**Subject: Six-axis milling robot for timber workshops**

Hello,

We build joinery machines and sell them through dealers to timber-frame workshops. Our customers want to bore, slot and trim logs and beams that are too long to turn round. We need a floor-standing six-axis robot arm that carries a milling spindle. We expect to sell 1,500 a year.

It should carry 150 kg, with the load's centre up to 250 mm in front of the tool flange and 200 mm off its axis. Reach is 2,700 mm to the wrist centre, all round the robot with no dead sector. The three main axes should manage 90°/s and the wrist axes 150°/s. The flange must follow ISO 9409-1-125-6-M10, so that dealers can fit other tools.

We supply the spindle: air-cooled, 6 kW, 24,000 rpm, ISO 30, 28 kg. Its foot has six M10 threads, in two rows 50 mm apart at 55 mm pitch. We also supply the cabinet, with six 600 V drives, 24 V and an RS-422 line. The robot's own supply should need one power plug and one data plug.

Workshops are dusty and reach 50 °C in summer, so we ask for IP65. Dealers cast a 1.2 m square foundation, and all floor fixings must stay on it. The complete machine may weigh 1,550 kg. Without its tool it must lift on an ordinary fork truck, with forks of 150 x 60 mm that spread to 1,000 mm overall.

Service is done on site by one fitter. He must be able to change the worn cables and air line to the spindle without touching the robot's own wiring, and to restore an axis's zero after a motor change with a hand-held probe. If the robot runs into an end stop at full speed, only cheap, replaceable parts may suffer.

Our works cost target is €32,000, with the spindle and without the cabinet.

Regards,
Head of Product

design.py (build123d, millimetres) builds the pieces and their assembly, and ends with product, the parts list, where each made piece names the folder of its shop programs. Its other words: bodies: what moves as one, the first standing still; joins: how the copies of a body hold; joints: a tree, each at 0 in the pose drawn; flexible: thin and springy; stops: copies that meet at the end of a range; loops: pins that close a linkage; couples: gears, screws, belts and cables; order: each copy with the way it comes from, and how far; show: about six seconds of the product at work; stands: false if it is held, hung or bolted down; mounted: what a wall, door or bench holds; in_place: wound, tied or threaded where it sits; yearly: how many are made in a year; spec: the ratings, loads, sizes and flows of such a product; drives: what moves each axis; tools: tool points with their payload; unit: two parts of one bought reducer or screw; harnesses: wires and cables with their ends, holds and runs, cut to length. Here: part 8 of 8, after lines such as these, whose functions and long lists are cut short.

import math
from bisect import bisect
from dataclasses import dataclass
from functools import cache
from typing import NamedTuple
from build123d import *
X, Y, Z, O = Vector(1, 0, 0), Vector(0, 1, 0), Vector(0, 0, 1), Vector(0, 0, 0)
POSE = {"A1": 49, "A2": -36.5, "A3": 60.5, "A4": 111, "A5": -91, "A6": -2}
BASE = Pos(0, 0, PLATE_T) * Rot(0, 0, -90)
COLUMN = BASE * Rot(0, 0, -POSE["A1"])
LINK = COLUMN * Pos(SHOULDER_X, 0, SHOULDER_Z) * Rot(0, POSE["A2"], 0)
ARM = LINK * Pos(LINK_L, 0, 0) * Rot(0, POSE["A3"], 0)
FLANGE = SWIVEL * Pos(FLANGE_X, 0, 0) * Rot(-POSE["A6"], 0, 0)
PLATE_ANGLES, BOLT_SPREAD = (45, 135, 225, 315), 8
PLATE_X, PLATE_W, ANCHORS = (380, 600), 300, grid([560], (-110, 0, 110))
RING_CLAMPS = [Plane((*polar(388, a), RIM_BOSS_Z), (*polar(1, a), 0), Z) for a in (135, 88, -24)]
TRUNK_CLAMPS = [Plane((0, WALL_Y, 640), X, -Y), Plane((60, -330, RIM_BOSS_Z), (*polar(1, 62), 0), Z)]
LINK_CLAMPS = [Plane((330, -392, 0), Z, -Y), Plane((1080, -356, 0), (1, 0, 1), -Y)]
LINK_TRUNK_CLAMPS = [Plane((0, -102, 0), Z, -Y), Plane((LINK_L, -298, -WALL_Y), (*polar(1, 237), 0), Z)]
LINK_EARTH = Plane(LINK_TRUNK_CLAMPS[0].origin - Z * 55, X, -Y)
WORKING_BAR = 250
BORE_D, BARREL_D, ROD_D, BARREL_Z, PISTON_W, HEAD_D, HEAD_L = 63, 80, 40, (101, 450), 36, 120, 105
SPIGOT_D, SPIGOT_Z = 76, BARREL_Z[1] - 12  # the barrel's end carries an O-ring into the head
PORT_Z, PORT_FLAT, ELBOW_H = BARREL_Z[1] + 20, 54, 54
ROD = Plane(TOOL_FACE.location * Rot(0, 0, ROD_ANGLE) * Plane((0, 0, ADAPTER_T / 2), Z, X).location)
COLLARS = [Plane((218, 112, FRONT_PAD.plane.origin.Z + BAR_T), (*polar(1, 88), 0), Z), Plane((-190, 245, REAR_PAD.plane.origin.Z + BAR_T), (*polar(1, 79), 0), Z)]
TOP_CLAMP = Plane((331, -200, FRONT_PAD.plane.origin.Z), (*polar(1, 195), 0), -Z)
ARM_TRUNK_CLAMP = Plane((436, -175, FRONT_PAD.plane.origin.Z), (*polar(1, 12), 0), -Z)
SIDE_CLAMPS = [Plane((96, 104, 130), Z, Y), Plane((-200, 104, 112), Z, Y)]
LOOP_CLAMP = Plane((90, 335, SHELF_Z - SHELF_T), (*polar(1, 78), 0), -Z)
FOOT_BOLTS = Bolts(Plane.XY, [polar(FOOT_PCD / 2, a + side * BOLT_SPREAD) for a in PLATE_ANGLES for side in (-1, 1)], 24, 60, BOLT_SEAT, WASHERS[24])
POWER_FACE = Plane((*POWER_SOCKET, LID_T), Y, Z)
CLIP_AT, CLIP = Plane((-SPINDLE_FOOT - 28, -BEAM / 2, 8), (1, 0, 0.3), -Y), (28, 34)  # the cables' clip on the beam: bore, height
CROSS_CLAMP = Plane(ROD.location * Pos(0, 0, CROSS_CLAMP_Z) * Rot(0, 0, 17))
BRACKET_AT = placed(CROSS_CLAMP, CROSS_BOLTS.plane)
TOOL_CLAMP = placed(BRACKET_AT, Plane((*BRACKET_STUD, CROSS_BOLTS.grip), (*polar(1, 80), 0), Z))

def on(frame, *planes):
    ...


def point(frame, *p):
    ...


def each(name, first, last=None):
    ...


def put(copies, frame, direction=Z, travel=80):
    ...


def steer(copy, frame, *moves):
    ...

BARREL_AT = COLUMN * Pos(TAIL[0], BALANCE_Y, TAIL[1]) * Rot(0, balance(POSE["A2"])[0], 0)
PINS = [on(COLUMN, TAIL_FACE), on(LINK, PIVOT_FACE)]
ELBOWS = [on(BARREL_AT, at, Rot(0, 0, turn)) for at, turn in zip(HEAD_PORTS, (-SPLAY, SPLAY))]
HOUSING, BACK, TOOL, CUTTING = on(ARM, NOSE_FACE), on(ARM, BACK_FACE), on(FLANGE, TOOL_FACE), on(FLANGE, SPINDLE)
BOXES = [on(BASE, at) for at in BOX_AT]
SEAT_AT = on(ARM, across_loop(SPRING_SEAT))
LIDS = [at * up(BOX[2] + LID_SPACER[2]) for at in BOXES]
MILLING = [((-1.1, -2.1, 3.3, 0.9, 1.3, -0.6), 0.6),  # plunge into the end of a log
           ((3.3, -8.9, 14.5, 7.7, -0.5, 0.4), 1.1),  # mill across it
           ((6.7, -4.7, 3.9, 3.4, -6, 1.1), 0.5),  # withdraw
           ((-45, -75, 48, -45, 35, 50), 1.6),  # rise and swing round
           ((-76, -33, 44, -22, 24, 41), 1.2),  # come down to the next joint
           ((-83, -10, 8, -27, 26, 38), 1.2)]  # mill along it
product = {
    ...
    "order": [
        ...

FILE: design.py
        {"group": "counterbalance", "steps": [
            {"put": ["Piston rod-1"]},
            {"group": "gland", "steps": [
                {"put": ["Cylinder head-1"]},
                put("Rod seal-1", BARREL_AT),
                put("Rod wiper-1", BARREL_AT),
            ]},
            put("@gland", BARREL_AT, -Z, 400),
            put("Piston O-ring-1", BARREL_AT, -Z),
            put("Piston-1", BARREL_AT, -Z),
            put("Piston nut-1", BARREL_AT, -Z),
            put("Piston seal-1", BARREL_AT, -Z),
            {"group": "barrel", "steps": [
                {"put": ["Cylinder barrel-1"]},
                put("Barrel O-ring-1", BARREL_AT),
            ]},
            put("@barrel", BARREL_AT, -Z, 300),
            put("Barrel nut-1", BARREL_AT, -Z),
            put("Cylinder cap-1", BARREL_AT, -Z),
            put("Breather-1", BARREL_AT, X),
            put("Cylinder eye-1", BARREL_AT, -Z),
            put("Cylinder eye-2", BARREL_AT),
            put(["Needle bearing 40-1", "Needle bearing 40-3"], BARREL_AT, Y),
            put(["Needle bearing 40-2", "Needle bearing 40-4"], BARREL_AT, -Y),
            put(["Pivot seal-1", "Pivot seal-3"], BARREL_AT, Y),
            put(["Pivot seal-2", "Pivot seal-4"], BARREL_AT, -Y),
            put(each("Grease nipple", 2), BARREL_AT, -X, 15),
            put("Bursting disc-1", BARREL_AT, Z, 15),
            put("Elbow fitting-1", BARREL_AT, X),
            put("Elbow fitting-2", BARREL_AT, -X),
            *[steer(f"Accumulator-{k}", at, X * 20, Z * 150) for k, at in enumerate(ELBOWS, 1)],
            put("Pressure gauge-1", BARREL_AT, -Y),
            put("Filling valve-1", BARREL_AT, Y),
        ]},
        put("@counterbalance", BARREL_AT, -X, 300),
        put(["Thrust washer-1", *each("Thrust washer", 3, 4)], BARREL_AT, -X, 150),
        {"group": "rear pin", "steps": [
            {"put": ["Rear pivot pin-1"]},
            put("Thrust washer-2", PINS[0], Z, 210),
        ]},
        put("@rear pin", PINS[0], -Z, 210),
        put("Pin keeper-1", PINS[0], -Y),
        put(each("Keeper screw", 2), PINS[0], Z, 22),
        {"group": "front pin", "steps": [
            {"put": ["Pivot pin-1"]},
            put("Pin keeper-2", PINS[1], -Y),
        ]},
        put("@front pin", PINS[1], Z, 190),
        put(each("Keeper screw", 3, 4), PINS[1], Z, 22),
        *[put(copy, on(COLUMN, at), Z, 15) for copy, at in zip(each("Hose end clamp", 1, 1), RING_CLAMPS[:1])],
        *[put(copy, on(COLUMN, at), Z, 15) for copy, at in zip(each("Hose clamp", 1, 2), RING_CLAMPS[1:])],
        *[put(copy, on(COLUMN, at), Z, 15) for copy, at in zip(each("Tall harness clamp", 1, 2), TRUNK_CLAMPS)],
        put("Harness clamp-6", COLUMN, Z, 15),
        *[put(copy, on(LINK, at), Z, 15) for copy, at in zip(each("Hose clamp", 3, 3), LINK_CLAMPS[:1])],
        *[put(copy, on(LINK, at), Z, 15) for copy, at in zip(each("Earth stud", 2, 2), [LINK_EARTH])],
        *[put(copy, on(LINK, at), Z, 15) for copy, at in zip(each("Hub clamp", 1, 1), LINK_TRUNK_CLAMPS[:1])],
        *[put(copy, on(LINK, at), Z, 15) for copy, at in zip(each("Tall harness clamp", 3, 3), LINK_TRUNK_CLAMPS[1:])],
        *[put(copy, on(LINK, at), Z, 15) for copy, at in zip(each("Harness clamp", 2, 2), LINK_CLAMPS[1:])],
        {"group": "pocket", "steps": [
            {"put": ["Pocket plate-1"]},
            put("Lift pocket-1", COLUMN, Y),
        ]},
        put("@pocket", COLUMN, Z, 100),
        put(each("Pocket screw", 4), COLUMN, Y, 42),
        {"group": "rear pocket", "steps": [
            {"put": ["Pocket flange-1"]},
            put(each("Pocket web", 2), COLUMN, -Y),
            put("Lift pocket-2", COLUMN),
        ]},
        put("@rear pocket", COLUMN, -Y),
        put(each("Pocket screw", 5, 8), COLUMN, -Y, 42),
        put("Rear hose bar-1", ARM),
        put(each("Bracket screw", 4), ARM, Z, 27),
        {"group": "guard", "steps": [
            {"put": ["Front hose bar-1"]},
            put("Hose guard-1", ARM, -Z),
            put(each("Guard screw", 2), ARM, -Z, 18),
        ]},
        put("@guard", ARM, Y + Z, 300),
        put(each("Bracket screw", 5, 8), ARM, Z, 27),
        {"group": "junction", "steps": [
            {"put": ["Junction plate-1"]},
            put([*each("Round socket", 4, 5), "Air coupling-2"], ARM, -Z),
            put([*each("Socket nut", 4, 5), "Air coupling nut-2"], ARM),
        ]},
        put("@junction", ARM, Y, 150),
        put(each("Junction screw", 2), ARM, -X, 12),
        put("Hose shelf-1", ARM, Y),
        put(each("Bracket screw", 9, 10), ARM, Y, 27),
        *[put(copy, on(ARM, at), Z, 15) for copy, at in zip(each("Elbow end clamp", 1, 1), [TOP_CLAMP])],
        *[put(copy, on(ARM, at), Z, 15) for copy, at in zip(each("Hose end clamp", 2, 2), [LOOP_CLAMP])],
        put("Stud nut-1", ARM),
        *[put(copy, on(ARM, at), Z, 15) for copy, at in zip(each("Flared collar", 1, 2), COLLARS)],
        {"put": ["Return spring-1"], "in_place": "threaded"},
        steer("Spring seat-1", SEAT_AT, Z * -5.5, X * 130),
        *[put(copy, on(ARM, at), Z, 15) for copy, at in zip(each("Harness clamp", 3, 5), [ARM_TRUNK_CLAMP, *SIDE_CLAMPS])],
        {"group": "adapter", "steps": [
            {"put": ["Tool adapter-1"]},
            put("Holder rod-1", on(FLANGE, ROD)),
            put("Centring spigot-1", TOOL, -Z),
        ]},
        put("@adapter", TOOL),
        put(each("Adapter screw", 6), TOOL, Z, 27),
        {"group": "wedge", "steps": [
            {"put": ["Wedge plate-1"]},
            put(each("Wedge gusset", 2), TOOL),
            put("Spindle beam-1", CUTTING, X),
            put(["Spindle body-1", "Spindle fan hood-1", "Spindle nose-1", "Spindle terminal box-1", "Spindle shaft-1", "Spindle sensor lid-1"], CUTTING, X),
            put(each("Spindle screw", 6), CUTTING, -X, 27),
        ]},
        put("@wedge", TOOL),
        put(each("Wedge screw", 4), TOOL, Z, 32),
        put("Tool holder-1", CUTTING),
        put("Cutter-1", CUTTING),
        put("Cross clamp-1", on(FLANGE, ROD), Z, 110),
        put("Hose bracket-1", on(FLANGE, BRACKET_AT), Z, 30),
        put(each("Cross clamp screw", 2), on(FLANGE, CROSS_CLAMP), X, 22),
        *[put(copy, on(FLANGE, at), Z, 15) for copy, at in zip(each("Hose end clamp", 3, 3), [TOOL_CLAMP])],
        *[put(copy, on(CUTTING, at), Z, 15) for copy, at in zip(each("Cable clip", 1, 1), [CLIP_AT])],
        steer("Stud nut-2", CUTTING, Y * 10, Z * -120),
        put(each("Connector box", 2), BOXES[0]),
        put(["Power grommet-1", "Data grommet-1"], BOXES[0], Z, 180),
        put(each("Box screw seal", 8), BOXES[0], Z, 180),
        put(each("Box screw", 4), BOXES[0], Z, 22),
        put(each("Box screw", 5, 8), BOXES[1], Z, 22),
        put(each("Standoff", 6), BOXES[1], Z, 180),
        put("Resolver board-1", BOXES[1], Z, 180),
        put(each("Board screw", 6), BOXES[1], Z, 8),
        put(each("Box gasket", 2), BOXES[0]),
        put(each("Lid spacer", 8), BOXES[0]),
        {"group": "power panel", "steps": [
            {"put": ["Power lid-1"]},
            put("Power socket-1", LIDS[0]),
            put(each("Socket screw", 4), on(LIDS[0], POWER_FACE), Z, 10),
            put([*each("Round socket", 2), "Air coupling-1"], LIDS[0]),
            put([*each("Socket nut", 2), "Air coupling nut-1"], LIDS[0], -Z),
        ]},
        put("@power panel", LIDS[0]),
        put(each("Lid screw", 4), BOXES[0], Z, 18),
        {"group": "data panel", "steps": [
            {"put": ["Data lid-1"]},
            put("Round socket-3", LIDS[1]),
            put("Socket nut-3", LIDS[1], -Z),
        ]},
        put("@data panel", LIDS[1]),
        put(each("Lid screw", 5, 8), BOXES[1], Z, 18),
        put("Base floor-1", BASE, -Z),
        put(each("Base floor screw", 8), BASE, -Z, 14),
        put(each("Floor plate", 4), BASE, -Z),
        *[steer(copy, BASE, Z * 100, Y * y) for name in ("Foot washer", "Foot bolt") for copy, (_, y) in zip(each(name, 8), FOOT_BOLTS.spots)],
        *[steer(copy, BASE * Rot(0, 0, PLATE_ANGLES[k // len(ANCHORS)]), Z * 30, X * 300) for k, copy in enumerate(each("Floor anchor", 12))],
    ],
    "show": [{"move": {**dict(zip(POSE, angles)), "spindle": 1440 * k}, "seconds": seconds} for k, (angles, seconds) in enumerate(MILLING, 1)],
    "spec": {"grams": 1245000 + 125000,  # the robot, and an estimate for floor plates, spindle, wedge and hose package
             "ip": 65, "mates": [["Tool flange-1", "PCD 125"]], "loads": [{"in": "Cylinder barrel-1", "bar": WORKING_BAR}],
             "flows": [{"of": "oil", "bar": WORKING_BAR, "in": point(BARREL_AT, (BORE_D + ROD_D) / 4, 0, SPIGOT_Z), "out": point(ELBOWS[0], 60, 0, ELBOW_H), "bore": 5}]},
}
